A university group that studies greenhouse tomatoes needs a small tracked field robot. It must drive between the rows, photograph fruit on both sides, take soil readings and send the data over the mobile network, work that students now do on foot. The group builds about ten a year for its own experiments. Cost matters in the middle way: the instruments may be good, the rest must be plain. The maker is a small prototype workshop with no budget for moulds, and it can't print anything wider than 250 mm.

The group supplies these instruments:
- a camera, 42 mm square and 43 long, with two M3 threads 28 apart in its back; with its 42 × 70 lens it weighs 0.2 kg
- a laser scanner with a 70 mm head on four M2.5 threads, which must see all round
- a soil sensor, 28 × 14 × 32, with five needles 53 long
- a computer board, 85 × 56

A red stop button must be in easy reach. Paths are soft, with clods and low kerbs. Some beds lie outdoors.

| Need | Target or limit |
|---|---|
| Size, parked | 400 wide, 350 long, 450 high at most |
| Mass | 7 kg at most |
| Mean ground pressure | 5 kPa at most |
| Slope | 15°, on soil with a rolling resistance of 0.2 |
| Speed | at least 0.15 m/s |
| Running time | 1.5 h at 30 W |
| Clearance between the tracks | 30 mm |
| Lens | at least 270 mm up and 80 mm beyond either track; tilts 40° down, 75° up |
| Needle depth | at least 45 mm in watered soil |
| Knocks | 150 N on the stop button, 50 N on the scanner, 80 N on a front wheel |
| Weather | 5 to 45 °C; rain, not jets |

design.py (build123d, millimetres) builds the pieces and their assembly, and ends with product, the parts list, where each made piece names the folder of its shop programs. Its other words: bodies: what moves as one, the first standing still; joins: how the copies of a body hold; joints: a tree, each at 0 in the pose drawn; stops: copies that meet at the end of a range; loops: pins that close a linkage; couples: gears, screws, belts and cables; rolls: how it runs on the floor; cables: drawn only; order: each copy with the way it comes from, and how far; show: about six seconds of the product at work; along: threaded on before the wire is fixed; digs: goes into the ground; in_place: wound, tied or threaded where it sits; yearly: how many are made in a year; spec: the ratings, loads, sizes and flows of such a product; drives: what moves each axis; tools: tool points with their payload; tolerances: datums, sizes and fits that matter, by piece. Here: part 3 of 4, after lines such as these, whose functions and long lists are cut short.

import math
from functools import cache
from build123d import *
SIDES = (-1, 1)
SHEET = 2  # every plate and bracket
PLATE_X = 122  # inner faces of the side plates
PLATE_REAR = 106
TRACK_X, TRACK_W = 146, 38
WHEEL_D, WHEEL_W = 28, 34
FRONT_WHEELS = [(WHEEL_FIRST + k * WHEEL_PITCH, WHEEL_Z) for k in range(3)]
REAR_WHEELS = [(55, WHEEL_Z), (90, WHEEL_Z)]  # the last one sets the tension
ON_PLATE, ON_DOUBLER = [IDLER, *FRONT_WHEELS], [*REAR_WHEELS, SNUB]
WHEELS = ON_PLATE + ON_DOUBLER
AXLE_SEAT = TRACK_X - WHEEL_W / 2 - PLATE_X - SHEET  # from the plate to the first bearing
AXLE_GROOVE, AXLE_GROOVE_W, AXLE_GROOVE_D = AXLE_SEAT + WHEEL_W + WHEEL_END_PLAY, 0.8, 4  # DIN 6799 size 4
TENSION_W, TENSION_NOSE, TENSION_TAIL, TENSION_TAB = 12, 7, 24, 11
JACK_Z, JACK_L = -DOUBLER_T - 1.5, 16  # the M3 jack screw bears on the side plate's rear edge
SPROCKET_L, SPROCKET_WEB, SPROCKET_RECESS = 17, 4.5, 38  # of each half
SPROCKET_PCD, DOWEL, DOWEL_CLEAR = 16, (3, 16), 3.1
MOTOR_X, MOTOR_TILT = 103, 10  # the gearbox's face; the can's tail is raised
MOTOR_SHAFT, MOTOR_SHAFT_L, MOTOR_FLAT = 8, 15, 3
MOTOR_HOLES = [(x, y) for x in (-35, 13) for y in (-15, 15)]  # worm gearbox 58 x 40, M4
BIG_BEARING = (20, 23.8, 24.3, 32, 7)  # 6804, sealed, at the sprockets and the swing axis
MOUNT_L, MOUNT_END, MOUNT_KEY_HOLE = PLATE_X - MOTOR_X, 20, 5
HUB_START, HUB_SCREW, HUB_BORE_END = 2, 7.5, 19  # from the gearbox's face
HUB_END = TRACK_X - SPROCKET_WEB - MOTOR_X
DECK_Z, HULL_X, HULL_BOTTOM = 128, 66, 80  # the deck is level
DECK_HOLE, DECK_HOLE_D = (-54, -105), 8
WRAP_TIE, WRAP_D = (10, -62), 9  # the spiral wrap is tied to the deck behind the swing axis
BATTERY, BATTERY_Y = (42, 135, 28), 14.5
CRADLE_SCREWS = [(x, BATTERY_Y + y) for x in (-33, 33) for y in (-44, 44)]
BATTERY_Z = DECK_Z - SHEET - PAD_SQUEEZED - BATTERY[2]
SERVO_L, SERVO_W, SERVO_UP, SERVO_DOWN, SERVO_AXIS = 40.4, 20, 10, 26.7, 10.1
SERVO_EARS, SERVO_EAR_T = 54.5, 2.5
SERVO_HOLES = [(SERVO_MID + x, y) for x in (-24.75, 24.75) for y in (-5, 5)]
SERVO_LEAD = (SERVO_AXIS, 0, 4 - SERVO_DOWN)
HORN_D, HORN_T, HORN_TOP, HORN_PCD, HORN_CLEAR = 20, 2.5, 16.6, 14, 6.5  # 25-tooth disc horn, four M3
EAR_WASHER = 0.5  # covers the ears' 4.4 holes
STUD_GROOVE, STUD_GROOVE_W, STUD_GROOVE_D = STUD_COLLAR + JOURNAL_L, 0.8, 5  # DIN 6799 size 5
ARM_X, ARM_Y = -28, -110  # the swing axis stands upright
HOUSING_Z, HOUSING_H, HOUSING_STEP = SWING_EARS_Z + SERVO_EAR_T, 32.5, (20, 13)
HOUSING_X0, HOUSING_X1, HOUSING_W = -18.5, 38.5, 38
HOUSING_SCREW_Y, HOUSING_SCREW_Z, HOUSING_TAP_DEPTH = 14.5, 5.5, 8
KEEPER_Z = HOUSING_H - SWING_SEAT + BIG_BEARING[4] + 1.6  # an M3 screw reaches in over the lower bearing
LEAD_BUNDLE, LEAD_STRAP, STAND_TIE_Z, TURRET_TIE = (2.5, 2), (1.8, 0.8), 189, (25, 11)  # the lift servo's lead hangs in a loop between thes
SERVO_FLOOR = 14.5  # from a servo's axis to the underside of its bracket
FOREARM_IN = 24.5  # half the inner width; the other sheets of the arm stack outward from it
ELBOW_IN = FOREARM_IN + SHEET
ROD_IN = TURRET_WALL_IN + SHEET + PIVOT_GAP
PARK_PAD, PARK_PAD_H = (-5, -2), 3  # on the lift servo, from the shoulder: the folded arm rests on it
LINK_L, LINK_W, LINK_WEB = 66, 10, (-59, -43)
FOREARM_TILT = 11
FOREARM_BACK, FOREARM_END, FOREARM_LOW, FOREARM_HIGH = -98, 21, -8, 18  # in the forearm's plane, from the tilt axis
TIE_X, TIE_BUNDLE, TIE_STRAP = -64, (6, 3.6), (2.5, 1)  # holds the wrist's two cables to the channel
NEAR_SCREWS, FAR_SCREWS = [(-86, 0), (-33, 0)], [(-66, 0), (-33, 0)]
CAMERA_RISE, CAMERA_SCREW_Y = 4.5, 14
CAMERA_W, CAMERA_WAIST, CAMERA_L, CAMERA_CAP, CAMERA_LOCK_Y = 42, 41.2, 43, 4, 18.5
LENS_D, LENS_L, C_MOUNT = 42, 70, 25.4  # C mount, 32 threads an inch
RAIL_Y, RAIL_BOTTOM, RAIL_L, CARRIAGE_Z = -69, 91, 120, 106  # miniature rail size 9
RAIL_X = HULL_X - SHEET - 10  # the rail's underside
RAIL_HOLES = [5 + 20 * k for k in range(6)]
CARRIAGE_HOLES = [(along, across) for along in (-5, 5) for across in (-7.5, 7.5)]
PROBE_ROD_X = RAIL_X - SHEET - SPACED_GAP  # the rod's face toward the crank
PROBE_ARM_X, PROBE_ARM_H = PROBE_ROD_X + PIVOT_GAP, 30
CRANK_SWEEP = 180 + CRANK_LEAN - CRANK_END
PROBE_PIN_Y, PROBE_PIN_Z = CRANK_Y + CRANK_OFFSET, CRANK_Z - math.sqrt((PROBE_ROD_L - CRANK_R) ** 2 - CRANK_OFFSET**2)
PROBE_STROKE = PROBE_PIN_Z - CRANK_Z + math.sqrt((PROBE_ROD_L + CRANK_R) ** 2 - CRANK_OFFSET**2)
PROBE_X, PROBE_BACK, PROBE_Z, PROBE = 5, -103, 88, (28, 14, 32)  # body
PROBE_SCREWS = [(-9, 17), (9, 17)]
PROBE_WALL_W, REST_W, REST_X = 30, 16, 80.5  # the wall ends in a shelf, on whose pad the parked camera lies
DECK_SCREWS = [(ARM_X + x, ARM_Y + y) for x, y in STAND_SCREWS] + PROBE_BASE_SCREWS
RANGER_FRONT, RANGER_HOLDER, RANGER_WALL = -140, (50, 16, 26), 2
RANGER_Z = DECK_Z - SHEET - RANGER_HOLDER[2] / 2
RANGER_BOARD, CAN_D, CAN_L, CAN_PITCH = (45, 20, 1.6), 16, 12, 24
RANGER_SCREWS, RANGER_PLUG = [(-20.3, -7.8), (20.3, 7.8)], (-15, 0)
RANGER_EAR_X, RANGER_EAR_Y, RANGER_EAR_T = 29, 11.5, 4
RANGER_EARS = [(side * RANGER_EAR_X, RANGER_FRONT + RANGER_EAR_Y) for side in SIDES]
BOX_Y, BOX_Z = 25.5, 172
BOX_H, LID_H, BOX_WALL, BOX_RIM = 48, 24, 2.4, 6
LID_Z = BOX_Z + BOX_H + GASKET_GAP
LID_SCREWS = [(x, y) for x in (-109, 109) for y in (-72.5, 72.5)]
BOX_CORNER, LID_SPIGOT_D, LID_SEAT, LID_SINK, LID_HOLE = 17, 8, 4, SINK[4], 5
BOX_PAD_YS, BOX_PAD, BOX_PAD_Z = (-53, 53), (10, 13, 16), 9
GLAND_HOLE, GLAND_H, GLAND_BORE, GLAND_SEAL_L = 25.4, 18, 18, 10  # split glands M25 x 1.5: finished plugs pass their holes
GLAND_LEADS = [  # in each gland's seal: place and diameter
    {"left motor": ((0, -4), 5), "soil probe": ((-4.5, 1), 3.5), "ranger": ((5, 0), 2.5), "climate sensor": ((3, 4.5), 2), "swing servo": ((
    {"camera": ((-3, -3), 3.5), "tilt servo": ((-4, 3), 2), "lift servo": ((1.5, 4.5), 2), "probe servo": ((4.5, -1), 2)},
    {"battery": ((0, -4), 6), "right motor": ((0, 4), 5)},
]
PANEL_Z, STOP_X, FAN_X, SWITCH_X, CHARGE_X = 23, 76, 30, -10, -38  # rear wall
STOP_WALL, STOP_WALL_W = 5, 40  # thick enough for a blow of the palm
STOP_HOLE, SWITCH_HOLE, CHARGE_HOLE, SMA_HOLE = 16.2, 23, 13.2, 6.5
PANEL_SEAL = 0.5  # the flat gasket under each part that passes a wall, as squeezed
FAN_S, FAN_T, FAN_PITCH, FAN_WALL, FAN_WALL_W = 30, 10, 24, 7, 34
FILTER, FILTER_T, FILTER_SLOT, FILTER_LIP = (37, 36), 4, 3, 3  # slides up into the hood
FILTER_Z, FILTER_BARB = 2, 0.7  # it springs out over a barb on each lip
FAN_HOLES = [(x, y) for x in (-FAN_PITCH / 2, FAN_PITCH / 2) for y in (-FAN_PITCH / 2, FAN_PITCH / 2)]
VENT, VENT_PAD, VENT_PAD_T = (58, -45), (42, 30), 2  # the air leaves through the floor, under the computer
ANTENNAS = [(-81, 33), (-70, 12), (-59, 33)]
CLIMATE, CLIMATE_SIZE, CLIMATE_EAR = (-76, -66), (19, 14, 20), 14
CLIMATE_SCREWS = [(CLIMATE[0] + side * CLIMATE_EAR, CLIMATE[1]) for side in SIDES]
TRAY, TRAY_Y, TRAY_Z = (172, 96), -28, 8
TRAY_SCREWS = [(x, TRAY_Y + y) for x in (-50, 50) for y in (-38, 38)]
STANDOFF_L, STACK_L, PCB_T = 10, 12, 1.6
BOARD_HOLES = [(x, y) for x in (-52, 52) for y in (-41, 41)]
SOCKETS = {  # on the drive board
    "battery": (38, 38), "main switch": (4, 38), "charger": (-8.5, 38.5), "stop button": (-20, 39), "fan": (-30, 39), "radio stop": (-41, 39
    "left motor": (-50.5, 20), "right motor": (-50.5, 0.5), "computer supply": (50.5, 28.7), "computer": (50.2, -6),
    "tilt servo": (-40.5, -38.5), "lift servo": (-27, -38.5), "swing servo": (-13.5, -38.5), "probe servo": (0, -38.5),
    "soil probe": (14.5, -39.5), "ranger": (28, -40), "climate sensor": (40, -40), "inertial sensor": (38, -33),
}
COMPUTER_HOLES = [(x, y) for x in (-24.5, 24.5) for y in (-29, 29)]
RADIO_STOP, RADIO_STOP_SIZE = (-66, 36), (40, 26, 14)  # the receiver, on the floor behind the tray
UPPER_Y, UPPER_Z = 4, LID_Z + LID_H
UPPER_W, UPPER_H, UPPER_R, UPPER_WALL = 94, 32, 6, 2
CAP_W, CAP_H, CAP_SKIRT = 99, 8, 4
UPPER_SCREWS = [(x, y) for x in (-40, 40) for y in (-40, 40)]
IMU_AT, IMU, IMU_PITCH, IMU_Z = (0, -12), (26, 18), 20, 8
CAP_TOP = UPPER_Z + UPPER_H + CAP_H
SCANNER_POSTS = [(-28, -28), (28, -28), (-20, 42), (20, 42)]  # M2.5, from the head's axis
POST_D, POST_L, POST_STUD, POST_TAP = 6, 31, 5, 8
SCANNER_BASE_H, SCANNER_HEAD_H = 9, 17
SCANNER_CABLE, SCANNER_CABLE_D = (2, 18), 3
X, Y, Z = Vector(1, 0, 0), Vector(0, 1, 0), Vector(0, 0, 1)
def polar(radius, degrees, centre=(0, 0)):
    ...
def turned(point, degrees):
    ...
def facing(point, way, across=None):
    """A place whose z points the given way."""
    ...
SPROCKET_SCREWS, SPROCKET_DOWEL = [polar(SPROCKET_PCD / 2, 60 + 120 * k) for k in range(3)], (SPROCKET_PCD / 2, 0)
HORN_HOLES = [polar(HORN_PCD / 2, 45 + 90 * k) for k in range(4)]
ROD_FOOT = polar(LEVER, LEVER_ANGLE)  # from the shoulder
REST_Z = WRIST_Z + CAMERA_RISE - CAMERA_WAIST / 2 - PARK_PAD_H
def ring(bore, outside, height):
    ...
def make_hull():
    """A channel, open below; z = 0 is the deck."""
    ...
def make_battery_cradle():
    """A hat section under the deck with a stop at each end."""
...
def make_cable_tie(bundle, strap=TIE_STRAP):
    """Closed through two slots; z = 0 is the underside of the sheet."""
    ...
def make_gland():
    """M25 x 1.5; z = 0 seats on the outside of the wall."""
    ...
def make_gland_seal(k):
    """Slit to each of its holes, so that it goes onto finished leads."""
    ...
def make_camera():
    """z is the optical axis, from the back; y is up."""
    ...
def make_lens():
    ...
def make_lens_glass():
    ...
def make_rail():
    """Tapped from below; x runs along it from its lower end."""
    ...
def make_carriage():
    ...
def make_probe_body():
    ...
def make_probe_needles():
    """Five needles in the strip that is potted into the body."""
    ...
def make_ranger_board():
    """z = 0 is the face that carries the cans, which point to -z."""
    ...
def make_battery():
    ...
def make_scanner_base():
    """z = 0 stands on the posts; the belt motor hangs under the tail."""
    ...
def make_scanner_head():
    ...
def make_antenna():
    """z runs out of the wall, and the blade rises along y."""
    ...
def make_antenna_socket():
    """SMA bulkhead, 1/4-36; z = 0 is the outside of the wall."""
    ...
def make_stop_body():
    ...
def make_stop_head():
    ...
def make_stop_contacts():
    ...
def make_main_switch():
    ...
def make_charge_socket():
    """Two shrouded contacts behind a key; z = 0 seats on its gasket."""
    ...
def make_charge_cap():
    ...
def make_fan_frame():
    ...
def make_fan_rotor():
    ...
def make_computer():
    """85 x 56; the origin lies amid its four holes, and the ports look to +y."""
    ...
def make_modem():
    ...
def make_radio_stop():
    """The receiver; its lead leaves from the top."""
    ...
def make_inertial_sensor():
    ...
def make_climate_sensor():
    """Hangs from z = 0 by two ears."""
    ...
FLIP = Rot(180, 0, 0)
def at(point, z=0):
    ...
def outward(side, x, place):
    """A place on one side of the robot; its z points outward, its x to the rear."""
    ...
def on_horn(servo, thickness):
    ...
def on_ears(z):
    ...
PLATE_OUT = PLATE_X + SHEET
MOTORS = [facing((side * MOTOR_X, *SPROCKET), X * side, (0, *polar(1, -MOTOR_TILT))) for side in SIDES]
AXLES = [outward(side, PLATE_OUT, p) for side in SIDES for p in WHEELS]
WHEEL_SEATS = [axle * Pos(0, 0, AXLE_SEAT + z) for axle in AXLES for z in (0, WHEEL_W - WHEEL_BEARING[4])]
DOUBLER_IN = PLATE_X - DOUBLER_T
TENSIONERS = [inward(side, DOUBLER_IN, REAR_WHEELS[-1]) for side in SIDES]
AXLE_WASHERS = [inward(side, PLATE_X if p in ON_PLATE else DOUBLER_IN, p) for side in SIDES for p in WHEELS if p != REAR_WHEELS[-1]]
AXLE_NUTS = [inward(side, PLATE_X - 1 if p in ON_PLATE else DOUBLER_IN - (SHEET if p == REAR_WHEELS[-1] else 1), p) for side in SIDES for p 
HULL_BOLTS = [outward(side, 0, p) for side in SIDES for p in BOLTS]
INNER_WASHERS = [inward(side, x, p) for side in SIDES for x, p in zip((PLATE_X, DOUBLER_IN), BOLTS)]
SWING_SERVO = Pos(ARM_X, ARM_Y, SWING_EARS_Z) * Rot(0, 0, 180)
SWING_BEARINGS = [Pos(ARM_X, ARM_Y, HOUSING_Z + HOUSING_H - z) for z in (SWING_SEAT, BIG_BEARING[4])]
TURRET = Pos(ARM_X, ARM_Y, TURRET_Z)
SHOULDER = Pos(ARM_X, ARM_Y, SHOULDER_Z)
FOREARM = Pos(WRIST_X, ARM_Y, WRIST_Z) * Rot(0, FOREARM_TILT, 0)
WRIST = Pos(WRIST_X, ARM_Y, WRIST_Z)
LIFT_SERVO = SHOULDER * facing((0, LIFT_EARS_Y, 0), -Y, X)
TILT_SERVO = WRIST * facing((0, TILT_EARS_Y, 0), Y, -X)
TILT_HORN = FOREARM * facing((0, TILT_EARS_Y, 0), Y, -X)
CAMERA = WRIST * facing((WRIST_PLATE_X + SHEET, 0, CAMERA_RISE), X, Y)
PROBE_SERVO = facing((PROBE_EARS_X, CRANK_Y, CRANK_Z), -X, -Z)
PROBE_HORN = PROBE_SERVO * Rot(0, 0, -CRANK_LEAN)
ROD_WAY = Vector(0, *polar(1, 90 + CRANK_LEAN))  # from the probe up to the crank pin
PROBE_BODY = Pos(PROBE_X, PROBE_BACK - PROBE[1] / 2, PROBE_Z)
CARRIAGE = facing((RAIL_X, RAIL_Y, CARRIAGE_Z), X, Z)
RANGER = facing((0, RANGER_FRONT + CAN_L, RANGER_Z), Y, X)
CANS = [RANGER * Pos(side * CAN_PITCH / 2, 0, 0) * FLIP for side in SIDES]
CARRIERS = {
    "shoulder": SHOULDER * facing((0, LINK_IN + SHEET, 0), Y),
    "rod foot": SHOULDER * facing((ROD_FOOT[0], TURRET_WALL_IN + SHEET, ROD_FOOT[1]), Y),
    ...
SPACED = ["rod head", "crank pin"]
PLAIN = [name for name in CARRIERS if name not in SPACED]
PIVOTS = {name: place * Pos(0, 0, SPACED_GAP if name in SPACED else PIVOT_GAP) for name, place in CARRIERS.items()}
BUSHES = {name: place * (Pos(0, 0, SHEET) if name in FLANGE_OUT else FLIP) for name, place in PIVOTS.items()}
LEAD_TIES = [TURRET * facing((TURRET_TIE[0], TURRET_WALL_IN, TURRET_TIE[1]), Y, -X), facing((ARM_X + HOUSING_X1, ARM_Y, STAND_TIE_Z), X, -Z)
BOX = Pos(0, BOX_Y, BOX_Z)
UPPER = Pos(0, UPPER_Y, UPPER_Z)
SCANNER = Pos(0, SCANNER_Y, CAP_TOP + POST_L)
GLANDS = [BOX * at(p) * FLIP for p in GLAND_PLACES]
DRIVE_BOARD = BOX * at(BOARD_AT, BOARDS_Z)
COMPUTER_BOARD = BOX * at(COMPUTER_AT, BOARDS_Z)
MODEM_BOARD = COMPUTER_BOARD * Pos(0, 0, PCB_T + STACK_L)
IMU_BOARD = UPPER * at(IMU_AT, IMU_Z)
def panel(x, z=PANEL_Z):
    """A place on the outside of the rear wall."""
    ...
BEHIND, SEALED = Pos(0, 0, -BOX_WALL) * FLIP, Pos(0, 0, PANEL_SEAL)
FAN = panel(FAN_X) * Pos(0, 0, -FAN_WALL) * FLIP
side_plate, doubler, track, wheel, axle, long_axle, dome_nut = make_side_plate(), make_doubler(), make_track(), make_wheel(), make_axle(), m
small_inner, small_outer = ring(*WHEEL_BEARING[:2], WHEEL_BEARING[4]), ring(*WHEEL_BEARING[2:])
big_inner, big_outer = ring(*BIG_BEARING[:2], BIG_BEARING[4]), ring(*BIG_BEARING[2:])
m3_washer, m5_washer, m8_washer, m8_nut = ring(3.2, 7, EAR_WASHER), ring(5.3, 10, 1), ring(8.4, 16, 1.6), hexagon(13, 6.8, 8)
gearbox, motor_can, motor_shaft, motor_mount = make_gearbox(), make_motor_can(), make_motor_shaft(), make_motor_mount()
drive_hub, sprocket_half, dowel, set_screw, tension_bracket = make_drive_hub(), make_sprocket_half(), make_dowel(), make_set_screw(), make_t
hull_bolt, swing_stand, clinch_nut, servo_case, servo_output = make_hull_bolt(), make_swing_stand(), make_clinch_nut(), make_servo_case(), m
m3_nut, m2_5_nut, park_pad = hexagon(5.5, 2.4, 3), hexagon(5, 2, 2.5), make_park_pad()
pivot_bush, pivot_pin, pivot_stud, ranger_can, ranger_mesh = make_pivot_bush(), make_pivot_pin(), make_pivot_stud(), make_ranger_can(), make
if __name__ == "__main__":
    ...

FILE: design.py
    well_cap, gland, gland_nut, scanner_post = make_well_cap(), make_gland(), hexagon(32, 5, 25), make_scanner_post()
    antenna, antenna_socket, antenna_nut = make_antenna(), make_antenna_socket(), hexagon(8, 2, 6.35)
    antenna_gasket, gland_gasket = ring(6.35, 9, PANEL_SEAL), ring(25, 30, PANEL_SEAL)
    assembly = Compound(children=[
        Pos(0, 0, DECK_Z) * make_hull(),  # Hull-1
        *[at(p, DECK_Z - SHEET) * FLIP * clinch_nut for p in DECK_SCREWS],  # Lower deck nut
        *[at(p, DECK_Z) * clinch_nut for p in CRADLE_SCREWS + RANGER_EARS],  # Upper deck nut
        at(DECK_HOLE, DECK_Z) * make_grommet(),  # Grommet-1
        at(WRAP_TIE, DECK_Z - SHEET) * make_cable_tie((WRAP_D, WRAP_D)),  # Wrap tie-1
        *[place * Pos(0, 0, HULL_X - SHEET) * FLIP * hull_bolt for place in HULL_BOLTS],  # Hull bolt
        *[place * Pos(0, 0, HULL_X) * m8_nut for place in HULL_BOLTS],  # Hull nut, thread lock
        *[place * Pos(0, 0, 1.6) * m8_nut for place in INNER_WASHERS],  # Inner plate nut, thread lock
        *[place * m8_washer for place in INNER_WASHERS],  # Inner plate washer
        *[place * Pos(0, 0, PLATE_OUT) * m8_washer for place in HULL_BOLTS],  # Outer plate washer
        *[place * Pos(0, 0, PLATE_OUT + 1.6) * m8_nut for place in HULL_BOLTS],  # Outer plate nut, thread lock
        Pos(0, BATTERY_Y, BATTERY_Z) * make_battery_cradle(),  # Battery cradle-1
        Pos(0, BATTERY_Y, BATTERY_Z) * make_battery(),  # Battery-1
        Pos(0, BATTERY_Y, BATTERY_Z + BATTERY[2]) * make_battery_pad(),  # Battery pad-1
        *[at(p, DECK_Z - 2 * SHEET) * FLIP * make_button_screw(3, 6) for p in CRADLE_SCREWS],  # Cradle screw, thread lock

        *[facing((x, 0, 0), X, Y) * side_plate for x in (-PLATE_OUT, PLATE_X)],  # Side plate
        *[facing((x, 0, 0), X, Y) * doubler for x in (-PLATE_X, DOUBLER_IN)],  # Doubler
        *[facing((side * TRACK_X, 0, 0), X, Y) * track for side in SIDES],  # Track
        *[outward(side, PLATE_OUT, p) * axle for side in SIDES for p in ON_PLATE],  # Axle
        *[outward(side, PLATE_OUT, p) * long_axle for side in SIDES for p in ON_DOUBLER],  # Long axle
        *[place * Pos(0, 0, AXLE_SEAT) * wheel for place in AXLES],  # Wheel
        *[place * small_inner for place in WHEEL_SEATS],  # Wheel bearing inner ring
        *[place * small_outer for place in WHEEL_SEATS],  # Wheel bearing outer ring
        *[place * Pos(0, 0, AXLE_GROOVE + 0.05) * make_clip(AXLE_GROOVE_D) for place in AXLES],  # Axle clip
        *[place * m5_washer for place in AXLE_WASHERS],  # Axle washer
        *[place * dome_nut for place in AXLE_NUTS],  # Axle nut, thread lock
        *[place * tension_bracket for place in TENSIONERS],  # Tension bracket
        *[place * facing((TENSION_TAIL - SHEET / 2, 0, JACK_Z), -X) * clinch_nut for place in TENSIONERS],  # Tension nut
        *[place * facing((PLATE_REAR - REAR_WHEELS[-1][0] + JACK_L, 0, JACK_Z), X) * make_cap_screw(3, JACK_L) for place in TENSIONERS],  # Jack screw, thread lock
        *[place * gearbox for place in MOTORS],  # Gearbox
        *[place * motor_can for place in MOTORS],  # Drive motor
        *[place * motor_shaft for place in MOTORS],  # Motor shaft
        *[place * motor_mount for place in MOTORS],  # Motor mount
        *[place * at(p, MOUNT_L + SHEET) * make_button_screw(4, 25) for place in MOTORS for p in MOTOR_HOLES],  # Motor screw, thread lock
        *[place * Pos(0, 0, MOUNT_L - BIG_BEARING[4]) * big_inner for place in MOTORS],  # Drive bearing inner ring
        *[place * Pos(0, 0, MOUNT_L - BIG_BEARING[4]) * big_outer for place in MOTORS],  # Drive bearing outer ring
        *[place * drive_hub for place in MOTORS],  # Drive hub
        *[place * facing((MOTOR_FLAT + 6, 0, HUB_SCREW), X) * set_screw for place in MOTORS],  # Set screw, thread lock
        *[place * at(SPROCKET_DOWEL, HUB_END + 2 * SPROCKET_WEB - DOWEL[1]) * dowel for place in MOTORS],  # Sprocket dowel
        *[place * Pos(0, 0, HUB_END + SPROCKET_WEB) * Rot(turn, 0, 0) * sprocket_half for place in MOTORS for turn in (180, 0)],  # Sprocket half
        *[place * at(p, HUB_END + 2 * SPROCKET_WEB) * make_cap_screw(3, 16) for place in MOTORS for p in SPROCKET_SCREWS],  # Sprocket screw, thread lock

        *[Pos(ARM_X + x, ARM_Y, DECK_Z) * Rot(0, 0, angle) * swing_stand for x, angle in ((0, 0), (HOUSING_X0 + HOUSING_X1, 180))],  # Swing stand
        *[at(p, DECK_Z + SHEET) * make_button_screw(3, 6) for p in DECK_SCREWS],  # Deck screw, thread lock
        Pos(ARM_X, ARM_Y, HOUSING_Z) * make_swing_housing(),  # Swing housing-1
        *[facing((ARM_X + x, ARM_Y + side * HOUSING_SCREW_Y, HOUSING_Z + HOUSING_SCREW_Z), way) * make_button_screw(3, 8) for x, way in ((HOUSING_X0 - SHEET, -X), (HOUSING_X1 + SHEET, X)) for side in SIDES],  # Housing screw, thread lock
        *[place * servo_case for place in (SWING_SERVO, LIFT_SERVO, TILT_SERVO, PROBE_SERVO)],  # Servo case
        *[place * servo_output for place in (SWING_SERVO, LIFT_SERVO, TILT_HORN, PROBE_HORN)],  # Servo output
        *[SWING_SERVO * at(p) * FLIP * m3_washer for p in SERVO_HOLES],  # Swing servo washer
        *[SWING_SERVO * at(p, -EAR_WASHER) * FLIP * make_button_screw(3, 8) for p in SERVO_HOLES],  # Swing servo screw, thread lock
        *[place * FLIP * make_button_screw(3, 10) for place in on_ears(-SHEET)],  # Servo screw
        *[place * m3_washer for place in on_ears(SERVO_EAR_T)],  # Servo washer
        *[place * make_lock_nut(3) for place in on_ears(SERVO_EAR_T + EAR_WASHER)],  # Servo nut
        *[place * make_button_screw(3, 5) for servo in (LIFT_SERVO, TILT_HORN, PROBE_HORN) for place in on_horn(servo, SHEET)],  # Horn screw, thread lock
        *[place * big_inner for place in SWING_BEARINGS],  # Swing bearing inner ring
        *[place * big_outer for place in SWING_BEARINGS],  # Swing bearing outer ring
        facing((ARM_X + HOUSING_STEP[0], ARM_Y, HOUSING_Z + KEEPER_Z), X) * make_button_screw(3, 6),  # Keeper screw, thread lock-1
        SWING_SERVO * Pos(0, 0, HORN_TOP) * make_spindle(),  # Spindle-1
        TURRET * make_turret(),  # Turret-1
        *[TURRET * at(p, SHEET) * make_button_screw(3, 25) for p in HORN_HOLES],  # Turret screw, thread lock
        *[place * make_cable_tie(LEAD_BUNDLE, LEAD_STRAP) for place in LEAD_TIES],  # Lead tie
        *[place * FLIP * park_pad for place in (SHOULDER * at(PARK_PAD, SERVO_W / 2), Pos(REST_X, ARM_Y, REST_Z))],  # Park pad
        SHOULDER * make_lift_link(),  # Lift link-1
        SHOULDER * facing((ROD_FOOT[0], ROD_IN, ROD_FOOT[1]), Y, -X) * make_levelling_rod(),  # Levelling rod-1
        FOREARM * Pos(0, 0, FOREARM_LOW) * make_forearm_frame(),  # Forearm frame-1
        FOREARM * Pos(TIE_X, 0, FOREARM_LOW) * make_cable_tie(TIE_BUNDLE),  # Cable tie-1
        FOREARM * facing((0, -FOREARM_IN, 0), -Y, X) * make_forearm_plate(),  # Forearm plate-1
        FOREARM * facing((0, -ELBOW_IN, 0), -Y, X) * make_near_elbow_plate(),  # Near elbow plate-1
        FOREARM * facing((0, ELBOW_IN + SHEET, 0), -Y, X) * make_far_elbow_plate(),  # Far elbow plate-1
        *[FOREARM * facing((x, -ELBOW_IN - SHEET, z), -Y) * make_button_screw(3, 8) for x, z in NEAR_SCREWS],  # Near elbow screw, thread lock
        *[FOREARM * facing((x, ELBOW_IN + SHEET, z), Y) * make_button_screw(3, 6) for x, z in FAR_SCREWS],  # Far elbow screw, thread lock
        *[FOREARM * facing((x, y, z), way) * clinch_nut for places, y, way in ((NEAR_SCREWS, SHEET - FOREARM_IN, Y), (FAR_SCREWS, FOREARM_IN, -Y)) for x, z in places],  # Forearm nut
        WRIST * Pos(0, 0, -SERVO_FLOOR) * make_wrist_bracket(),  # Wrist bracket-1
        CAMERA * make_camera(),  # Camera-1
        CAMERA * Pos(0, 0, CAMERA_L) * make_lens(),  # Lens-1
        CAMERA * Pos(0, 0, CAMERA_L) * make_lens_glass(),  # Lens glass-1
        *[CAMERA * Pos(side * CAMERA_SCREW_Y, 0, -SHEET) * FLIP * make_button_screw(3, 6) for side in SIDES],  # Camera screw, thread lock
        *[place * pivot_bush for place in BUSHES.values()],  # Pivot bush
        *[place * Pos(0, 0, -SHEET) * FLIP * clinch_nut for name, place in CARRIERS.items() if name != "probe pin"],  # Pivot nut
        *[CARRIERS[name] * pivot_pin for name in PLAIN],  # Pivot pin, thread lock
        *[CARRIERS[name] * pivot_stud for name in SPACED],  # Pivot stud, thread lock
        *[CARRIERS[name] * Pos(0, 0, STUD_GROOVE + 0.05) * make_clip(STUD_GROOVE_D) for name in SPACED],  # Pivot clip

        Pos(0, 0, DECK_Z) * make_probe_bracket(),  # Probe bracket-1
        PROBE_HORN * Pos(0, 0, HORN_TOP) * make_probe_crank(),  # Probe crank-1
        facing((PROBE_ROD_X, PROBE_PIN_Y, PROBE_PIN_Z), -X, ROD_WAY) * make_probe_rod(),  # Probe rod-1
        facing((RAIL_X, RAIL_Y, RAIL_BOTTOM), X, Z) * make_rail(),  # Rail-1
        CARRIAGE * make_carriage(),  # Carriage-1
        *[CARRIAGE * at(p, HULL_X - RAIL_X) * make_button_screw(3, 5) for p in CARRIAGE_HOLES],  # Carriage screw, thread lock

        Pos(0, 0, RAIL_BOTTOM) * make_probe_arm(),  # Probe arm-1
        *[facing((PROBE_ARM_X, RAIL_Y, RAIL_BOTTOM + z), -X) * make_sunk_screw(3, 12) for z in RAIL_HOLES[:2]],  # Rail screw, thread lock
        PROBE_BODY * make_probe_body(),  # Soil probe-1
        PROBE_BODY * make_probe_needles(),  # Probe needles-1
        *[PROBE_BODY * facing((x, -PROBE[1] / 2, z), -Y) * make_button_screw(3, 20) for x, z in PROBE_SCREWS],  # Probe screw, thread lock
        Pos(0, RANGER_FRONT, RANGER_Z) * make_ranger_holder(),  # Ranger holder-1
        RANGER * make_ranger_board(),  # Ranger board-1
        *[place * ranger_can for place in CANS],  # Ranger can
        *[place * ranger_mesh for place in CANS],  # Ranger mesh
        *[RANGER * at(p, RANGER_BOARD[2]) * make_tapping_screw(2.2, 6.5) for p in RANGER_SCREWS],  # Ranger screw
        *[at(p, DECK_Z - SHEET - RANGER_EAR_T) * FLIP * make_button_screw(3, 8) for p in RANGER_EARS],  # Holder screw

        BOX * make_main_box(),  # Main box-1
        *[outward(side, PLATE_X, (BOX_Y + y, BOX_Z + BOX_PAD_Z)) * make_insert(4) for side in SIDES for y in BOX_PAD_YS],  # Box insert
        *[outward(side, PLATE_OUT, (BOX_Y + y, BOX_Z + BOX_PAD_Z)) * make_button_screw(4, 8) for side in SIDES for y in BOX_PAD_YS],  # Box screw
        *[place * SEALED * Rot(0, 0, 30) * gland for place in GLANDS],  # Cable gland
        *[place * gland_gasket for place in GLANDS],  # Gland gasket
        *[place * BEHIND * Rot(0, 0, 30) * gland_nut for place in GLANDS],  # Gland nut
        GLANDS[0] * SEALED * make_gland_seal(0),  # Sensor lead seal-1
        GLANDS[1] * SEALED * make_gland_seal(1),  # Arm lead seal-1
        GLANDS[2] * SEALED * make_gland_seal(2),  # Power lead seal-1
        BOX * at(CLIMATE) * make_climate_sensor(),  # Climate sensor-1
        *[BOX * at(p) * FLIP * make_insert(3) for p in CLIMATE_SCREWS],  # Climate insert
        *[BOX * at(p, -2) * FLIP * make_button_screw(3, 6) for p in CLIMATE_SCREWS],  # Climate screw
        panel(STOP_X) * SEALED * make_stop_body(),  # Stop button body-1
        panel(STOP_X) * ring(16, 20, PANEL_SEAL),  # Stop button gasket-1
        panel(STOP_X) * SEALED * make_stop_head(),  # Stop button head-1
        panel(STOP_X) * Pos(0, 0, -STOP_WALL) * FLIP * ring(16, 20, 4),  # Stop button nut-1
        panel(STOP_X) * SEALED * make_stop_contacts(),  # Stop button contacts-1
        panel(SWITCH_X) * SEALED * make_main_switch(),  # Main switch-1
        panel(SWITCH_X) * ring(SWITCH_HOLE - 0.3, 26, PANEL_SEAL),  # Switch gasket-1
        panel(CHARGE_X) * SEALED * make_charge_socket(),  # Charge socket-1
        panel(CHARGE_X) * ring(13, 19, PANEL_SEAL),  # Charge socket gasket-1
        panel(CHARGE_X) * BEHIND * hexagon(17, 3, 13),  # Charge socket nut-1
        panel(CHARGE_X) * SEALED * make_charge_cap(),  # Charge socket cap-1
        *[panel(*p) * antenna_socket for p in ANTENNAS],  # Antenna socket
        *[panel(*p) * antenna_gasket for p in ANTENNAS],  # Antenna gasket
        *[panel(*p) * SEALED * antenna_nut for p in ANTENNAS],  # Antenna nut
        *[panel(*p) * antenna for p in ANTENNAS],  # Antenna
        panel(FAN_X, FILTER_Z + FILTER[1] / 2) * make_fan_filter(),  # Fan filter-1
        BOX * at(VENT, BOX_WALL) * make_vent_filter(),  # Vent filter-1
        BOX * at(RADIO_STOP, BOX_WALL) * make_radio_stop(),  # Radio stop receiver-1
        FAN * make_fan_frame(),  # Fan frame-1
        FAN * make_fan_rotor(),  # Fan rotor-1
        *[FAN * at(p) * make_insert(3) for p in FAN_HOLES],  # Fan insert
        *[FAN * at(p, FAN_T) * make_button_screw(3, 14) for p in FAN_HOLES],  # Fan screw
        *[BOX * at(p, TRAY_Z) * make_insert(3) for p in TRAY_SCREWS],  # Tray insert
        BOX * Pos(0, 0, TRAY_Z) * make_board_tray(),  # Board tray-1
        *[BOX * at(p, TRAY_Z + SHEET) * make_button_screw(3, 6) for p in TRAY_SCREWS],  # Tray screw
        *[DRIVE_BOARD * at(p, -STANDOFF_L) * make_standoff(3, STANDOFF_L) for p in BOARD_HOLES],  # Board standoff
        *[DRIVE_BOARD * at(p, -STANDOFF_L - SHEET) * FLIP * m3_nut for p in BOARD_HOLES],  # Board standoff nut
        DRIVE_BOARD * make_drive_board(),  # Drive board-1
        *[DRIVE_BOARD * at(p, PCB_T) * make_button_screw(3, 6) for p in BOARD_HOLES],  # Board screw
        *[COMPUTER_BOARD * at(p, -STANDOFF_L) * make_standoff(2.5, STANDOFF_L) for p in COMPUTER_HOLES],  # Computer standoff
        *[COMPUTER_BOARD * at(p, -STANDOFF_L - SHEET) * FLIP * m2_5_nut for p in COMPUTER_HOLES],  # Computer standoff nut
        COMPUTER_BOARD * make_computer(),  # Computer-1
        *[COMPUTER_BOARD * at(p, PCB_T) * make_standoff(2.5, STACK_L) for p in COMPUTER_HOLES],  # Modem standoff
        MODEM_BOARD * make_modem(),  # Modem-1
        *[MODEM_BOARD * at(p, PCB_T) * make_button_screw(2.5, 5) for p in COMPUTER_HOLES],  # Modem screw
        *[BOX * at(p, BOX_H) * make_insert(4) for p in LID_SCREWS],  # Lid insert
        BOX * Pos(0, 0, BOX_H) * make_lid_gasket(),  # Lid gasket-1
        Pos(0, BOX_Y, UPPER_Z) * Rot(0, 180, 0) * make_main_lid(),  # Main lid-1
        *[Pos(0, BOX_Y, LID_Z + LID_SEAT) * at(p) * make_sunk_screw(4, 12) for p in LID_SCREWS],  # Lid screw
        *[Pos(0, BOX_Y, UPPER_Z) * at(p) * well_cap for p in LID_SCREWS],  # Well cap

        UPPER * make_upper_box(),  # Upper box-1
        IMU_BOARD * make_inertial_sensor(),  # Inertial sensor-1
        *[IMU_BOARD * Pos(side * IMU_PITCH / 2, 0, PCB_T) * make_tapping_screw(2.2, 6.5) for side in SIDES],  # Sensor screw
        Pos(0, UPPER_Y, CAP_TOP) * make_upper_lid(),  # Upper lid-1
        UPPER * at(SCANNER_CABLE, UPPER_H + CAP_H) * make_cap_grommet(),  # Scanner grommet-1
        *[UPPER * at(p, UPPER_H) * FLIP * make_insert(3) for p in UPPER_SCREWS],  # Upper insert
        *[UPPER * at(p, -BOX_WALL) * FLIP * make_cap_screw(3, 40) for p in UPPER_SCREWS],  # Upper screw
        *[SCANNER * at(p, -POST_L) * scanner_post for p in SCANNER_POSTS],  # Scanner post
        *[SCANNER * at(p, -POST_L - BOX_WALL) * FLIP * make_button_screw(2.5, 8) for p in SCANNER_POSTS],  # Post screw
        SCANNER * make_scanner_base(),  # Scanner base-1
        SCANNER * make_scanner_head(),  # Scanner head-1
    ])


# ---------------------------------------------------------------- the product


def copies(name, first, last=None):
    """Copies first to last, or the first so many."""
    return [f"{name}-{k}" for k in (range(first, last + 1) if last else range(1, first + 1))]


def xyz(place):
    point = place.position if isinstance(place, Location) else Vector(place)
    return [round(v, 3) for v in point]


def way_of(place):
    return xyz(place.z_axis.direction)


def made(folder, material, finish):
    return {"folder": folder, "material": material, "finish": finish}


def unit(name, material, finish, grams, *threads):
    return {"bought": name, "material": material, "finish": finish, "grams": grams, **({"threads": list(threads)} if threads else {})}


def thread(d, start, end, male=False, pitch=None):
    return {"male": male, "d": d, "pitch": pitch or {2.5: 0.45, 3: 0.5, 4: 0.7, 5: 0.8}[d], "from": xyz(start), "to": xyz(end)}


def tapped(d, places, start, end):
    return [thread(d, (*p, start), (*p, end)) for p in places]


def standoff(d, length):
    name = f"brass board standoff M{d} x {length} with a 6 mm stud"
    return unit(name, "brass", "brass", round(0.07 * d * length, 1), thread(d, (0, 0, -0.75), (0, 0, -6), True), thread(d, (0, 0, length), (0, 0, length - 2 * d)))


def put(names, way=None, travel=30):
    return {"put": [names] if isinstance(names, str) else names, **({"from": xyz(way), "travel": travel} if way else {})}


def group(name, way, travel, *steps):
    return [{"group": name, "steps": list(steps)}, put(f"@{name}", way, travel)]


def hinge(name, on, moves, point, axis, limits=None, **more):
    return {"name": name, "type": "hinge", "on": on, "moves": moves, "at": xyz(point), "axis": xyz(axis), **({"range": limits} if limits else {}), **more}


def bush(name):
    return f"Pivot bush-{list(PIVOTS).index(name) + 1}"


def pivot_parts(name):
    """What is fast to the sheet that carries the pivot."""
    if name in SPACED:
        parts = [f"{part}-{SPACED.index(name) + 1}" for part in ("Pivot stud, thread lock", "Pivot clip")]
    else:
        parts = [f"Pivot pin, thread lock-{PLAIN.index(name) + 1}"]
    return parts + ([] if name == "probe pin" else [f"Pivot nut-{list(PIVOTS).index(name) + 1}"])


def pivot_nut(name):
    return put(pivot_parts(name)[-1], -Vector(way_of(PIVOTS[name])), 6)


def pivot_bush_in(name):
    return put(bush(name), way_of(BUSHES[name]), 6)


def pivot_pin_in(name):
    return put(pivot_parts(name)[0], way_of(PIVOTS[name]), 10)


def pivot_clip_on(name):
    return put(pivot_parts(name)[1], -CARRIERS[name].x_axis.direction, 12)


def of_side(name, k, each=1):
    return copies(name, k * each + 1, (k + 1) * each)


def side_steps(k):
    """One side plate with its drive, wheels and track."""
    out, tail, count = X * SIDES[k], Vector(0, *polar(1, -MOTOR_TILT)), len(WHEELS)
    inner_half, outer_half = of_side("Sprocket half", k, 2)
    wheels, axles = [], of_side("Axle", k, len(ON_PLATE)) + of_side("Long axle", k, len(ON_DOUBLER))
    for n in range(k * count, (k + 1) * count):
        bearings = [[f"Wheel bearing {part} ring-{2 * n + j}" for part in ("inner", "outer")] for j in (1, 2)]
        wheels += group(f"wheel {n + 1}", out, 15, put(f"Wheel-{n + 1}"), put(bearings[0], -out, 10), put(bearings[1], out, 10), put(axles[n - k * count], -out, 45), put(f"Axle clip-{n + 1}", -Y, 12))
    return group(
        f"{SIDE_NAMES[k]} side", out, 20,
        put(of_side("Side plate", k)),
        # The bearing is pressed on by its inner ring. The set screw is tightened last, through the mount's key hole
        *group(f"{SIDE_NAMES[k]} gearmotor", -out, 35, put([f"{name}-{k + 1}" for name in ("Gearbox", "Drive motor", "Motor shaft")]), put(of_side("Motor mount", k), out, 20),
               *group(f"{SIDE_NAMES[k]} hub", out, 20, put(of_side("Drive hub", k)), put([f"Drive bearing {part} ring-{k + 1}" for part in ("inner", "outer")], -out, 20),
                      put(of_side("Set screw, thread lock", k), tail, 10), put(of_side("Sprocket dowel", k), out, 10))),
        put(of_side("Motor screw, thread lock", k, 4), out), put(inner_half, out),
        *wheels, put(of_side("Doubler", k), -out, 15), put(of_side("Axle washer", k, count - 1), -out, 10),
        *group(f"{SIDE_NAMES[k]} tensioner", -out, 15, put(of_side("Tension bracket", k)), put(of_side("Tension nut", k), -Y, 6)),
        put(of_side("Axle nut, thread lock", k, count), -out, 10),
        # The endless track is walked on with the rear axle slack
        {"put": of_side("Track", k), "in_place": "wound"},
        # The lugs don't pass between the sprocket's rim and the snub roller, so the outer half goes on over them
        put(outer_half, out), put(of_side("Sprocket screw, thread lock", k, 3), out), put(of_side("Jack screw, thread lock", k), Y, 20))


def cable(d, finish, *stations):
    """Stations are (point, direction) on the frame, or (point, direction, body)."""
    return {"d": d, "finish": finish, "through": [[body[0] if body else "frame", xyz(point), xyz(Vector(way).normalized())] for point, way, *body in stations]}


def back(*stations):
    """The same way, run from its other end."""
    return [(point, -Vector(way), *body) for point, way, *body in stations[::-1]]


def leaving(place, body="frame"):
    return place, way_of(place), body


def gland(name):
    """Up through its hole in a gland's seal, into the box."""
    place, hole = next((place, leads[name][0]) for place, leads in zip(GLANDS, GLAND_LEADS) if name in leads)
    return [(place * at(hole, z), Z) for z in (GLAND_H + 1, -9)]


def tied(k, body="frame"):
    """Through one of the lift lead's ties."""
    return leaving(LEAD_TIES[k] * facing((0, 0, SHEET + LEAD_BUNDLE[1] / 2), X), body)


def plugged(name, aside=0):
    """Down into a socket of the drive board."""
    return [(DRIVE_BOARD * at(SOCKETS[name], PCB_T + z) * Pos(aside, 0, 0), -Z) for z in (10, 0)]


def servo_lead(servo, body="frame"):
    return leaving(servo * facing(Vector(SERVO_LEAD) + X, X), body)


def behind(place, depth):
    return leaving(place * Pos(0, 0, -depth) * FLIP)


def in_forearm(x, y, z, way):
    return FOREARM * Pos(x, y, z), turned(way, -FOREARM_TILT)[0] * X + turned(way, -FOREARM_TILT)[1] * Z, "forearm"


def in_wrap(off):
    """From the elbow in a wide loop to the deck, and in a second one under the box to its tie: 300 long, where swing and lift need 200."""
    low = DECK_Z + WRAP_D / 2 + off
    return [((-98, -117 + off, 214), (-0.3, 0, -1), "forearm"), ((-115, -119 + off, 172), (-0.1, 0, -1)), ((-88, -114 + off, 138), (1, 0.35, -0.1)), ((-62, -86, low + 5), (0.1, 1, 0)),
            ((-68, -42, low + 2), Y), ((-44, -14, low + 2), X), ((-18, -34, low + 1), (0.4, -1, 0)), ((*WRAP_TIE, low), X)]


LEAD, SHEATH = "#f07818 plastic", "black rubber"
SIDE_NAMES = ("left", "right")
WHEEL_NAMES = [f"{side} {name}" for side in SIDE_NAMES for name in ("idler", *(f"wheel {k + 1}" for k in range(len(FRONT_WHEELS + REAR_WHEELS))), "snub roller")]
BENT, CUT = "aluminium 5052-H32", "aluminium 6061-T6"
STEEL, HARD = "structural steel S355", "aluminium 7075-T6"  # for the brackets that must outlast a stalled servo, and for the posts' thin studs
ORANGE, BLACK, ANODISED, PALE = "#f2601a paint", "black paint", "black anodised", "#cfe2ee plastic"
GEARMOTOR = "worm gear motor 58 x 40, 12 V 14 W, 100 rpm, 0.65 N m at 1.2 A, stall 5 A, self-locking, with Hall encoder"
SERVO = "serial bus servo 40 x 20 with steel gears, absolute encoder, torque limit and aluminium disc horn, 240 deg, 11.1 V, stall 3.2 N m at 2.7 A"
RAIL = "stainless profile rail and carriage miniature 9, standard, 120 long, tapped from below, 1.86 kN"
LENS = "C-mount zoom lens 8 to 50 mm, f/1.4"
PROBE_UNIT = "five-needle soil sensor for moisture, conductivity, pH and temperature, RS-485, 12 V 0.5 W, IP68"
RANGER_UNIT = "ultrasonic ranger module 45 x 20, 3.3 V 0.05 W"
SCANNER_UNIT = "360 degree laser scanner with belt motor and encoder, 70 mm head, USB, 5 V 2 W"
STOP = "latching emergency stop switch for a 16 mm hole, 30 mm mushroom head, 1 NC, 24 V 3 A"
CHARGE = "keyed two-pole charging socket with gasket, nut and screw cap, M13 x 1, IP68, 24 V 5 A"
GLAND = "split nylon cable gland with locknut and slit multi-hole seal, M25 x 1.5, IP65"
TIE, SMALL_TIE = ({**unit(f"cable tie {size}", "pa66", "black plastic", grams), "flexible": True} for size, grams in (("2.5 x 100, nylon, 80 N", 0.3), ("1.8 x 70, nylon, 35 N", 0.1)))
SWITCH = "sealed round rocker switch with panel gasket, IP65, hole 23, on-off, 16 A 250 V"
SMA = "sealed SMA bulkhead socket with gasket and nut, 1/4-36, IP67"
FAN_UNIT = "axial fan 30 x 30 x 10, 5 V, 7 m3/h"

product = {
    "name": "Tracked agricultural field robot",
    "yearly": 10,
    "pieces": {
        "Hull": made("hull", BENT, "aluminium"),
        "Side plate": made("side_plate", CUT, "polished aluminium"),
        "Battery cradle": made("battery_cradle", BENT, "aluminium"),
        "Battery pad": made("battery_pad", "foam", "black foam"),
        "Doubler": made("doubler", CUT, "aluminium"),
        "Wheel": made("wheel", "acetal (POM)", "black plastic"),
        "Axle": made("axle", "stainless steel 303", "stainless steel"),
        "Long axle": made("long_axle", "stainless steel 303", "stainless steel"),
        "Tension bracket": made("tension_bracket", BENT, "aluminium"),
        "Motor mount": made("motor_mount", CUT, "aluminium"),
        "Drive hub": made("drive_hub", CUT, "aluminium"),
        "Sprocket half": made("sprocket_half", CUT, "aluminium"),
        "Swing stand": made("swing_stand", BENT, BLACK),
        "Swing housing": made("swing_housing", CUT, ANODISED),
        "Spindle": made("spindle", CUT, "aluminium"),
        "Turret": made("turret", STEEL, BLACK),
        "Lift link": made("lift_link", STEEL, ORANGE),
        "Levelling rod": made("levelling_rod", BENT, ORANGE),
        "Forearm frame": made("forearm_frame", BENT, BLACK),
        "Forearm plate": made("forearm_plate", BENT, ORANGE),
        "Near elbow plate": made("near_elbow_plate", BENT, ORANGE),
        "Far elbow plate": made("far_elbow_plate", CUT, ORANGE),
        "Wrist bracket": made("wrist_bracket", STEEL, ORANGE),
        "Pivot pin, thread lock": made("pivot_pin", "stainless steel 303", "stainless steel"),
        "Pivot stud, thread lock": made("pivot_stud", "stainless steel 303", "stainless steel"),
        "Probe bracket": made("probe_bracket", BENT, BLACK),
        "Probe crank": made("probe_crank", BENT, BLACK),
        "Probe rod": made("probe_rod", BENT, BLACK),
        "Probe arm": made("probe_arm", CUT, ANODISED),
        "Ranger holder": made("ranger_holder", "PETG", "#f2501a plastic"),
        "Main box": made("main_box", "PETG", PALE),
        "Main lid": made("main_lid", "PETG", PALE),
        "Lid gasket": made("lid_gasket", "foam", "light grey foam"),
        "Fan filter": made("fan_filter", "foam", "grey foam"),
        "Vent filter": made("vent_filter", "foam", "grey foam"),
        "Board tray": made("board_tray", BENT, "aluminium"),
        "Drive board": made("drive_board", "FR4", "green"),
        "Upper box": made("upper_box", "PETG", "#c8dcdc plastic"),
        "Upper lid": made("upper_lid", "PETG", "#c8dcdc plastic"),
        "Scanner post": made("scanner_post", HARD, ANODISED),

        "Gearbox": unit(GEARMOTOR, "zinc", "zinc", 230, *tapped(4, MOTOR_HOLES, 0, -6)),
        "Drive motor": unit(GEARMOTOR, "steel", "zinc steel", 160),
        "Motor shaft": unit(GEARMOTOR, "steel", "steel", 18),
        "Servo case": unit(SERVO, "pa6, glass-filled", "black plastic", 62),
        "Servo output": unit(SERVO, "aluminium", "aluminium", 4, *tapped(3, HORN_HOLES, HORN_TOP, HORN_TOP - HORN_T)),
        "Rail": unit(RAIL, "stainless steel 440C", "ground steel", 46, *tapped(3, [(x, 0) for x in RAIL_HOLES], 0, 6.5)),
        "Carriage": unit(RAIL, "stainless steel 440C", "ground steel", 16, *tapped(3, CARRIAGE_HOLES, 10, 6.5)),
        "Camera": unit("USB colour camera 42 x 42 with moulded-on lead, C mount, 5 V 1.5 W", "aluminium", "black paint", 85, *tapped(3, [(side * CAMERA_SCREW_Y, 0) for side in SIDES], 0, 6),
                       thread(C_MOUNT, (0, 0, CAMERA_L), (0, 0, CAMERA_L - 5), pitch=0.794)),
        "Lens": unit(LENS, "aluminium", "black paint", 100, thread(C_MOUNT, (0, 0, 0), (0, 0, -4), True, 0.794)),
        "Lens glass": unit(LENS, "glass", "clear", 11),
        "Soil probe": unit(PROBE_UNIT, "epoxy", "black plastic", 25),
        "Probe needles": unit(PROBE_UNIT, "stainless steel 316", "stainless steel", 7),
        "Ranger board": unit(RANGER_UNIT, "FR4", "blue", 4),
        "Ranger can": unit(RANGER_UNIT, "aluminium", "aluminium", 2),
        "Ranger mesh": unit(RANGER_UNIT, "steel", "blackened steel", 0.2),
        "Battery": unit("sealed lithium-ion battery pack 11.1 V 5.2 Ah, 20 A, with protection board, balancer, thermistor and XT60 socket", "lithium cells in shrink sleeve", "blue plastic", 400),
        "Scanner base": unit(SCANNER_UNIT, "ABS", "black plastic", 110, *tapped(2.5, SCANNER_POSTS, 0, POST_STUD + 0.6)),
        "Scanner head": unit(SCANNER_UNIT, "ABS", "black plastic", 60),
        "Computer": unit("single-board computer 85 x 56, 5 V 6 W, with heat sink", "FR4", "green", 52),
        "Modem": unit("LTE and GNSS modem board 65 x 56, 5 V 3 W", "FR4", "blue", 32),
        "Inertial sensor": unit("inertial sensor module 26 x 18, I2C, 3.3 V 0.03 W", "FR4", "blue", 3),
        "Climate sensor": unit("air temperature and humidity sensor, I2C, 3.3 V 0.01 W", "ABS", "#b0281e plastic", 8),
        "Radio stop receiver": unit("hand-held radio stop with red button, and receiver 40 x 26 whose relay contact opens on a press and on a lost signal, 12 V 0.5 W", "ABS", "black plastic", 25),
        "Antenna": unit("hinged LTE blade antenna 110 long, SMA plug", "TPE", "black plastic", 12, thread(6.35, (0, 0, 3), (0, 0, 8), pitch=0.706)),
        "Antenna socket": unit(SMA, "brass", "gold", 3, thread(6.35, (0, 0, -BOX_WALL), (0, 0, 7.5), True, 0.706)),
        "Antenna nut": unit(SMA, "brass", "gold", 0.4, thread(6.35, (0, 0, 0), (0, 0, 2), pitch=0.706)),
        "Cable gland": unit(GLAND, "pa6", "black plastic", 9, thread(25, (0, 0, 0), (0, 0, -8), True, 1.5)),
        "Gland nut": unit(GLAND, "pa6", "black plastic", 2.3, thread(25, (0, 0, 0), (0, 0, 5), pitch=1.5)),
        **{f"{name} lead seal": unit(GLAND, "rubber", "black rubber", 2.5) for name in ("Sensor", "Arm", "Power")},
        **{f"{part} gasket": unit(name, "EPDM rubber", "black rubber", 0.1) for part, name in (("Gland", GLAND), ("Antenna", SMA), ("Stop button", STOP), ("Switch", SWITCH), ("Charge socket", CHARGE))},
        "Well cap": unit("push-in sealing plug for a 9.4 hole, silicone rubber", "silicone rubber", "#cfe2ee rubber", 0.3),
        "Stop button body": unit(STOP, "pa6", "black plastic", 5, thread(16, (0, 0, -9.5), (0, 0, -0.5), True, 1)),
        "Stop button head": unit(STOP, "pa6", "red plastic", 6),
        "Stop button nut": unit(STOP, "pa6", "grey plastic", 1.5, thread(16, (0, 0, 0), (0, 0, 4), pitch=1)),
        "Stop button contacts": unit(STOP, "pa6", "grey plastic", 5),
        "Main switch": unit(SWITCH, "pa6", "black plastic", 8.5),
        "Charge socket": unit(CHARGE, "pa6, glass-filled", "black plastic", 4, thread(13, (0, 0, -12), (0, 0, 0), True, 1), thread(13, (0, 0, 3), (0, 0, 10), True, 1)),
        "Charge socket nut": unit(CHARGE, "pa6, glass-filled", "black plastic", 0.5, thread(13, (0, 0, 0), (0, 0, 3), pitch=1)),
        "Charge socket cap": unit(CHARGE, "pa6, glass-filled", "black plastic", 1.3, thread(13, (0, 0, 3), (0, 0, 10.5), pitch=1)),
        "Fan frame": unit(FAN_UNIT, "pbt, glass-filled", "black plastic", 5.2),
        "Fan rotor": unit(FAN_UNIT, "pbt, glass-filled", "dark grey plastic", 3.6),
        "Pivot bush": unit("flanged plain bush 6 x 8 x 4, flange 12, plastic", "filled pa6 with solid lubricant", "dark grey plastic", 0.2),
        "Grommet": unit("rubber grommet for an 8 mm hole in a 2 mm panel", "rubber", "black rubber", 0.3),
        "Scanner grommet": unit("rubber grommet, blind, for an 8 mm hole, 8 x 5, 1.5 mm panel", "rubber", "black rubber", 0.5),
        "Cable tie": TIE, "Wrap tie": TIE, "Lead tie": SMALL_TIE,
        "Track": unit("endless rubber robot track with aramid cord, 38 wide, 81 pitches of 8, one row of drive lugs", "rubber", "#38383a rubber", 137),
        "Board standoff": standoff(3, STANDOFF_L),
        "Computer standoff": standoff(2.5, STANDOFF_L),
        "Modem standoff": standoff(2.5, STACK_L),
        **{name: {"bought": size, **({"finish": "stainless steel"} if size.startswith(("ISO7380", "ISO4762", "ISO10642")) else {})} for size, names in {
            "BEARING 625": ["Wheel bearing inner ring", "Wheel bearing outer ring"],
            "BEARING 6804": ["Drive bearing inner ring", "Drive bearing outer ring", "Swing bearing inner ring", "Swing bearing outer ring"],
            "ISO4017 M8x70": ["Hull bolt"],
            "ISO4032 M8": ["Hull nut, thread lock", "Inner plate nut, thread lock", "Outer plate nut, thread lock"],
            "ISO7089 M8": ["Inner plate washer", "Outer plate washer"],
            "ISO7089 M5": ["Axle washer"], "ISO7089 M3": ["Swing servo washer", "Servo washer"], "FOOT 10x3": ["Park pad"],
            "DIN1587 M5": ["Axle nut, thread lock"], "DIN6799 4": ["Axle clip"], "DIN6799 5": ["Pivot clip"], "ISO10511 M3": ["Servo nut"], "ISO2338 3x16": ["Sprocket dowel"],
            "CLINCH M3": ["Lower deck nut", "Upper deck nut", "Forearm nut", "Pivot nut", "Tension nut"], "ISO4032 M3": ["Board standoff nut"], "ISO4032 M2.5": ["Computer standoff nut"],
            "INSERT M4x6": ["Box insert", "Lid insert"], "INSERT M3x4": ["Tray insert", "Climate insert", "Upper insert", "Fan insert"],
            "ISO4026 M4x6": ["Set screw, thread lock"], "ISO10642 M4x12": ["Lid screw"], "ISO10642 M3x12": ["Rail screw, thread lock"], "ISO4762 M3x16": ["Sprocket screw, thread lock", "Jack screw, thread lock"], "ISO4762 M3x40": ["Upper screw"],
            "ISO7380 M4x8": ["Box screw"], "ISO7380 M4x25": ["Motor screw, thread lock"],
            "ISO7380 M3x5": ["Horn screw, thread lock", "Carriage screw, thread lock"], "ISO7380 M3x10": ["Servo screw"],
            "ISO7380 M3x6": ["Cradle screw, thread lock", "Deck screw, thread lock", "Camera screw, thread lock", "Far elbow screw, thread lock", "Keeper screw, thread lock", "Climate screw", "Tray screw", "Board screw"],
            "ISO7380 M3x8": ["Housing screw, thread lock", "Swing servo screw, thread lock", "Near elbow screw, thread lock", "Holder screw"],
            "ISO7380 M3x14": ["Fan screw"], "ISO7380 M3x20": ["Probe screw, thread lock"], "ISO7380 M3x25": ["Turret screw, thread lock"],
            "ISO7380 M2.5x5": ["Modem screw"], "ISO7380 M2.5x8": ["Post screw"],
            "TAPPING 2.2x6.5": ["Ranger screw", "Sensor screw"],
        }.items() for name in names},
    },
    "bodies": {
        "frame": ["Hull-1"],
        **{f"{side} sprocket": [*(f"{name}-{k + 1}" for name in ("Motor shaft", "Drive hub", "Set screw, thread lock", "Drive bearing inner ring", "Sprocket dowel")), *of_side("Sprocket half", k, 2),
                                *of_side("Sprocket screw, thread lock", k, 3)] for k, side in enumerate(SIDE_NAMES)},
        **{name: [f"Wheel-{k + 1}", *of_side("Wheel bearing outer ring", k, 2)] for k, name in enumerate(WHEEL_NAMES)},
        "turret": ["Turret-1", "Spindle-1", *copies("Swing bearing inner ring", 2), "Servo output-1", "Servo case-2", *copies("Turret screw, thread lock", 4), *copies("Servo screw", 4), *copies("Servo washer", 4),
                   *copies("Servo nut", 4), "Park pad-1", "Lead tie-1", bush("shoulder"), *pivot_parts("rod foot")],
        "link": ["Lift link-1", "Servo output-2", *copies("Horn screw, thread lock", 4), bush("near elbow"), bush("far elbow"), *pivot_parts("shoulder")],
        "forearm": ["Forearm frame-1", "Forearm plate-1", "Near elbow plate-1", "Far elbow plate-1", "Servo output-3", *copies("Near elbow screw, thread lock", 2), *copies("Far elbow screw, thread lock", 2), *copies("Forearm nut", 4), *copies("Horn screw, thread lock", 5, 8),
                    "Cable tie-1", bush("wrist"), *pivot_parts("near elbow"), *pivot_parts("far elbow"), *pivot_parts("rod head")],
        "levelling rod": ["Levelling rod-1", bush("rod foot"), bush("rod head")],
        "wrist": ["Wrist bracket-1", "Servo case-3", "Camera-1", "Lens-1", "Lens glass-1", *copies("Servo screw", 5, 8), *copies("Servo washer", 5, 8), *copies("Servo nut", 5, 8), *copies("Camera screw, thread lock", 2), *pivot_parts("wrist")],
        "crank": ["Probe crank-1", "Servo output-4", *copies("Horn screw, thread lock", 9, 12), *pivot_parts("crank pin")],
        "probe rod": ["Probe rod-1", bush("crank pin"), bush("probe pin")],
        "probe": ["Rail-1", "Probe arm-1", "Soil probe-1", "Probe needles-1", *copies("Probe screw, thread lock", 2), *copies("Rail screw, thread lock", 2), *pivot_parts("probe pin")],
        "scanner head": ["Scanner head-1"],
    },
    "joins": [
        *[[nut, "Hull-1", "press"] for nut in copies("Lower deck nut", 7) + copies("Upper deck nut", 6)],
        *[[nut, "Forearm frame-1", "press"] for nut in copies("Forearm nut", 4)],
        *[[f"Pivot nut-{k + 1}", f"{sheet}-1", "press"] for k, sheet in enumerate(("Lift link", "Turret", "Near elbow plate", "Far elbow plate", "Wrist bracket", "Far elbow plate", "Probe crank"))],
        *[[f"Wheel bearing outer ring-{k + 1}", f"Wheel-{k // 2 + 1}", "press"] for k in range(2 * len(AXLES))],
        *[[bush(name), f"{sheet}-1", "press"] for name, sheet in zip(PIVOTS, ("Turret", "Levelling rod", "Lift link", "Lift link", "Forearm plate", "Levelling rod", "Probe rod", "Probe rod"))],
        *[[f"{part}-{k}", f"{seat}-{k}", "press"] for part, seat in (("Drive bearing inner ring", "Drive hub"), ("Sprocket dowel", "Drive hub"), ("Tension nut", "Tension bracket")) for k in (1, 2)],
        *[[inner, "Spindle-1", "press"] for inner in copies("Swing bearing inner ring", 2)],
        ["Battery pad-1", "Hull-1", "glue"], ["Park pad-1", "Servo case-2", "glue"], ["Park pad-2", "Probe bracket-1", "glue"],  # these are self-adhesive
        ["Vent filter-1", "Main box-1", "glue"],  # by its rim
        ["Radio stop receiver-1", "Main box-1", "glue"],
        ["Upper box-1", "Main lid-1", "glue"],  # bedded in sealant, as the scanner's posts are, so that no water creeps to the holes
        ["Cable tie-1", "Forearm frame-1", "tie"], ["Lead tie-1", "Turret-1", "tie"], ["Lead tie-2", "Swing stand-2", "tie"], ["Wrap tie-1", "Hull-1", "tie"],
        *[[cap, "Main lid-1", "press"] for cap in copies("Well cap", 4)],
        # The brass inserts are knurled and melted in, not pressed cold
        *[[insert, "Main box-1", "press"] for insert in copies("Box insert", 4) + copies("Lid insert", 4) + copies("Tray insert", 4) + copies("Climate insert", 2) + copies("Fan insert", 4)],
        *[[insert, "Upper lid-1", "press"] for insert in copies("Upper insert", 4)],
        ["Main switch-1", "Main box-1", "snap"], ["Fan filter-1", "Main box-1", "snap"],
    ],
    "joints": [
        *[hinge(f"{side} drive", "frame", f"{side} sprocket", place, X) for side, place in zip(SIDE_NAMES, MOTORS)],
        *[hinge(name, "frame", name, place * Pos(0, 0, AXLE_SEAT + WHEEL_W / 2), X) for name, place in zip(WHEEL_NAMES, AXLES)],
        # Folded, arm and camera lie on their pads, and can neither swing nor tilt down: the controller reads the servos' encoders and lifts to 75 first.
        # The camera then tilts fully while the arm points ahead; over a side plate the controller stops it at 45 degrees down.
        hinge("swing", "frame", "turret", SWING_BEARINGS[-1], Z, [-180, 0], after={"lift": 75}),
        hinge("lift", "turret", "link", SHOULDER, Y, [0, 120]),
        hinge("elbow", "link", "forearm", SHOULDER * Pos(-LINK_L, 0, 0), Y, [-120, 0]),
        hinge("levelling", "turret", "levelling rod", PIVOTS["rod foot"], Y, [0, 120]),
        hinge("tilt", "forearm", "wrist", WRIST, -Y, [-90, 90], after={"lift": 90, "swing": -90}),
        hinge("probe crank", "frame", "crank", PROBE_SERVO * Pos(0, 0, HORN_TOP), -X, [0, round(CRANK_SWEEP)]),
        hinge("probe rod", "crank", "probe rod", PIVOTS["crank pin"], -X),
        # The crank sets the stroke, from dead point to dead point: the needles go in until the probe's body meets the soil.
        {"name": "probe", "type": "slide", "on": "frame", "moves": "probe", "at": xyz(CARRIAGE), "axis": [0, 0, -1], "range": [-0.1, round(PROBE_STROKE + 0.1, 1)]},
        hinge("scan", "frame", "scanner head", SCANNER * Pos(0, 0, SCANNER_BASE_H), Z),
    ],
    "stops": [{"joint": "lift", "at": 0, "between": ["Forearm frame-1", "Park pad-1"]}],
    "loops": [
        {"between": ["levelling rod", "forearm"], "at": xyz(PIVOTS["rod head"]), "axis": [0, 1, 0]},
        {"between": ["probe rod", "probe"], "at": xyz(PIVOTS["probe pin"]), "axis": [1, 0, 0]},
    ],
    # Each track lies on both halves of its sprocket
    "couples": [{"follows": name, "drive": f"{name.split()[0]} drive", "between": [f"Wheel-{k + 1}", of_side("Sprocket half", k // len(WHEELS), 2)[k % 2]], "belt": f"Track-{k // len(WHEELS) + 1}",
                 **({"crossed": True} if "snub" in name else {})} for k, name in enumerate(WHEEL_NAMES)],
    "drives": [
        # The tracks' peak is at the bridges' current limit, and their speed at 11.1 V without load. They have no brake: the worm locks itself
        *[{"joint": f"{side} drive", "by": [f"Gearbox-{k + 1}", f"Motor shaft-{k + 1}"], "rated": 0.65, "peak": 1.3, "speed": 550, "brake": True} for k, side in enumerate(SIDE_NAMES)],
        # The servos are rated at a third of their stall torque, and the controller sets their speed. They have no brake, so the arm is parked before it is switched off.
        # The probe's servo pushes with 28 N, so that it stops before the robot lifts: its torque limit follows the crank's leverage, the rated torque at mid-stroke and less toward the dead point.
        # A stroke that ends short is drawn back and not read.
        *[{"joint": joint, "by": [f"Servo case-{k + 1}", f"Servo output-{k + 1}"], "rated": 1.05, "peak": 3.2, "speed": 60} for k, joint in enumerate(("swing", "lift", "tilt", "probe crank"))],
        # The scanner turns its own head at 5.5 rev/s; its torques are estimates. The controller takes full scans only with the arm parked
        {"joint": "scan", "by": ["Scanner base-1", "Scanner head-1"], "rated": 0.005, "peak": 0.02, "speed": 1980},
    ],
    # The road wheels run on the tracks, and only the tracks touch the ground
    "rolls": {"along": [0, -1, 0], "wheels": [[f"{side} wheel 1", f"Wheel-{k * len(WHEELS) + 2}"] for k, side in enumerate(SIDE_NAMES)], "driven_by": "left wheel 1"},
    "digs": ["Probe needles-1"],
    "tools": [{"on": "Wrist bracket-1", "at": xyz(CAMERA * Pos(0, 0, CAMERA_L)), "payload_kg": 0.2}],
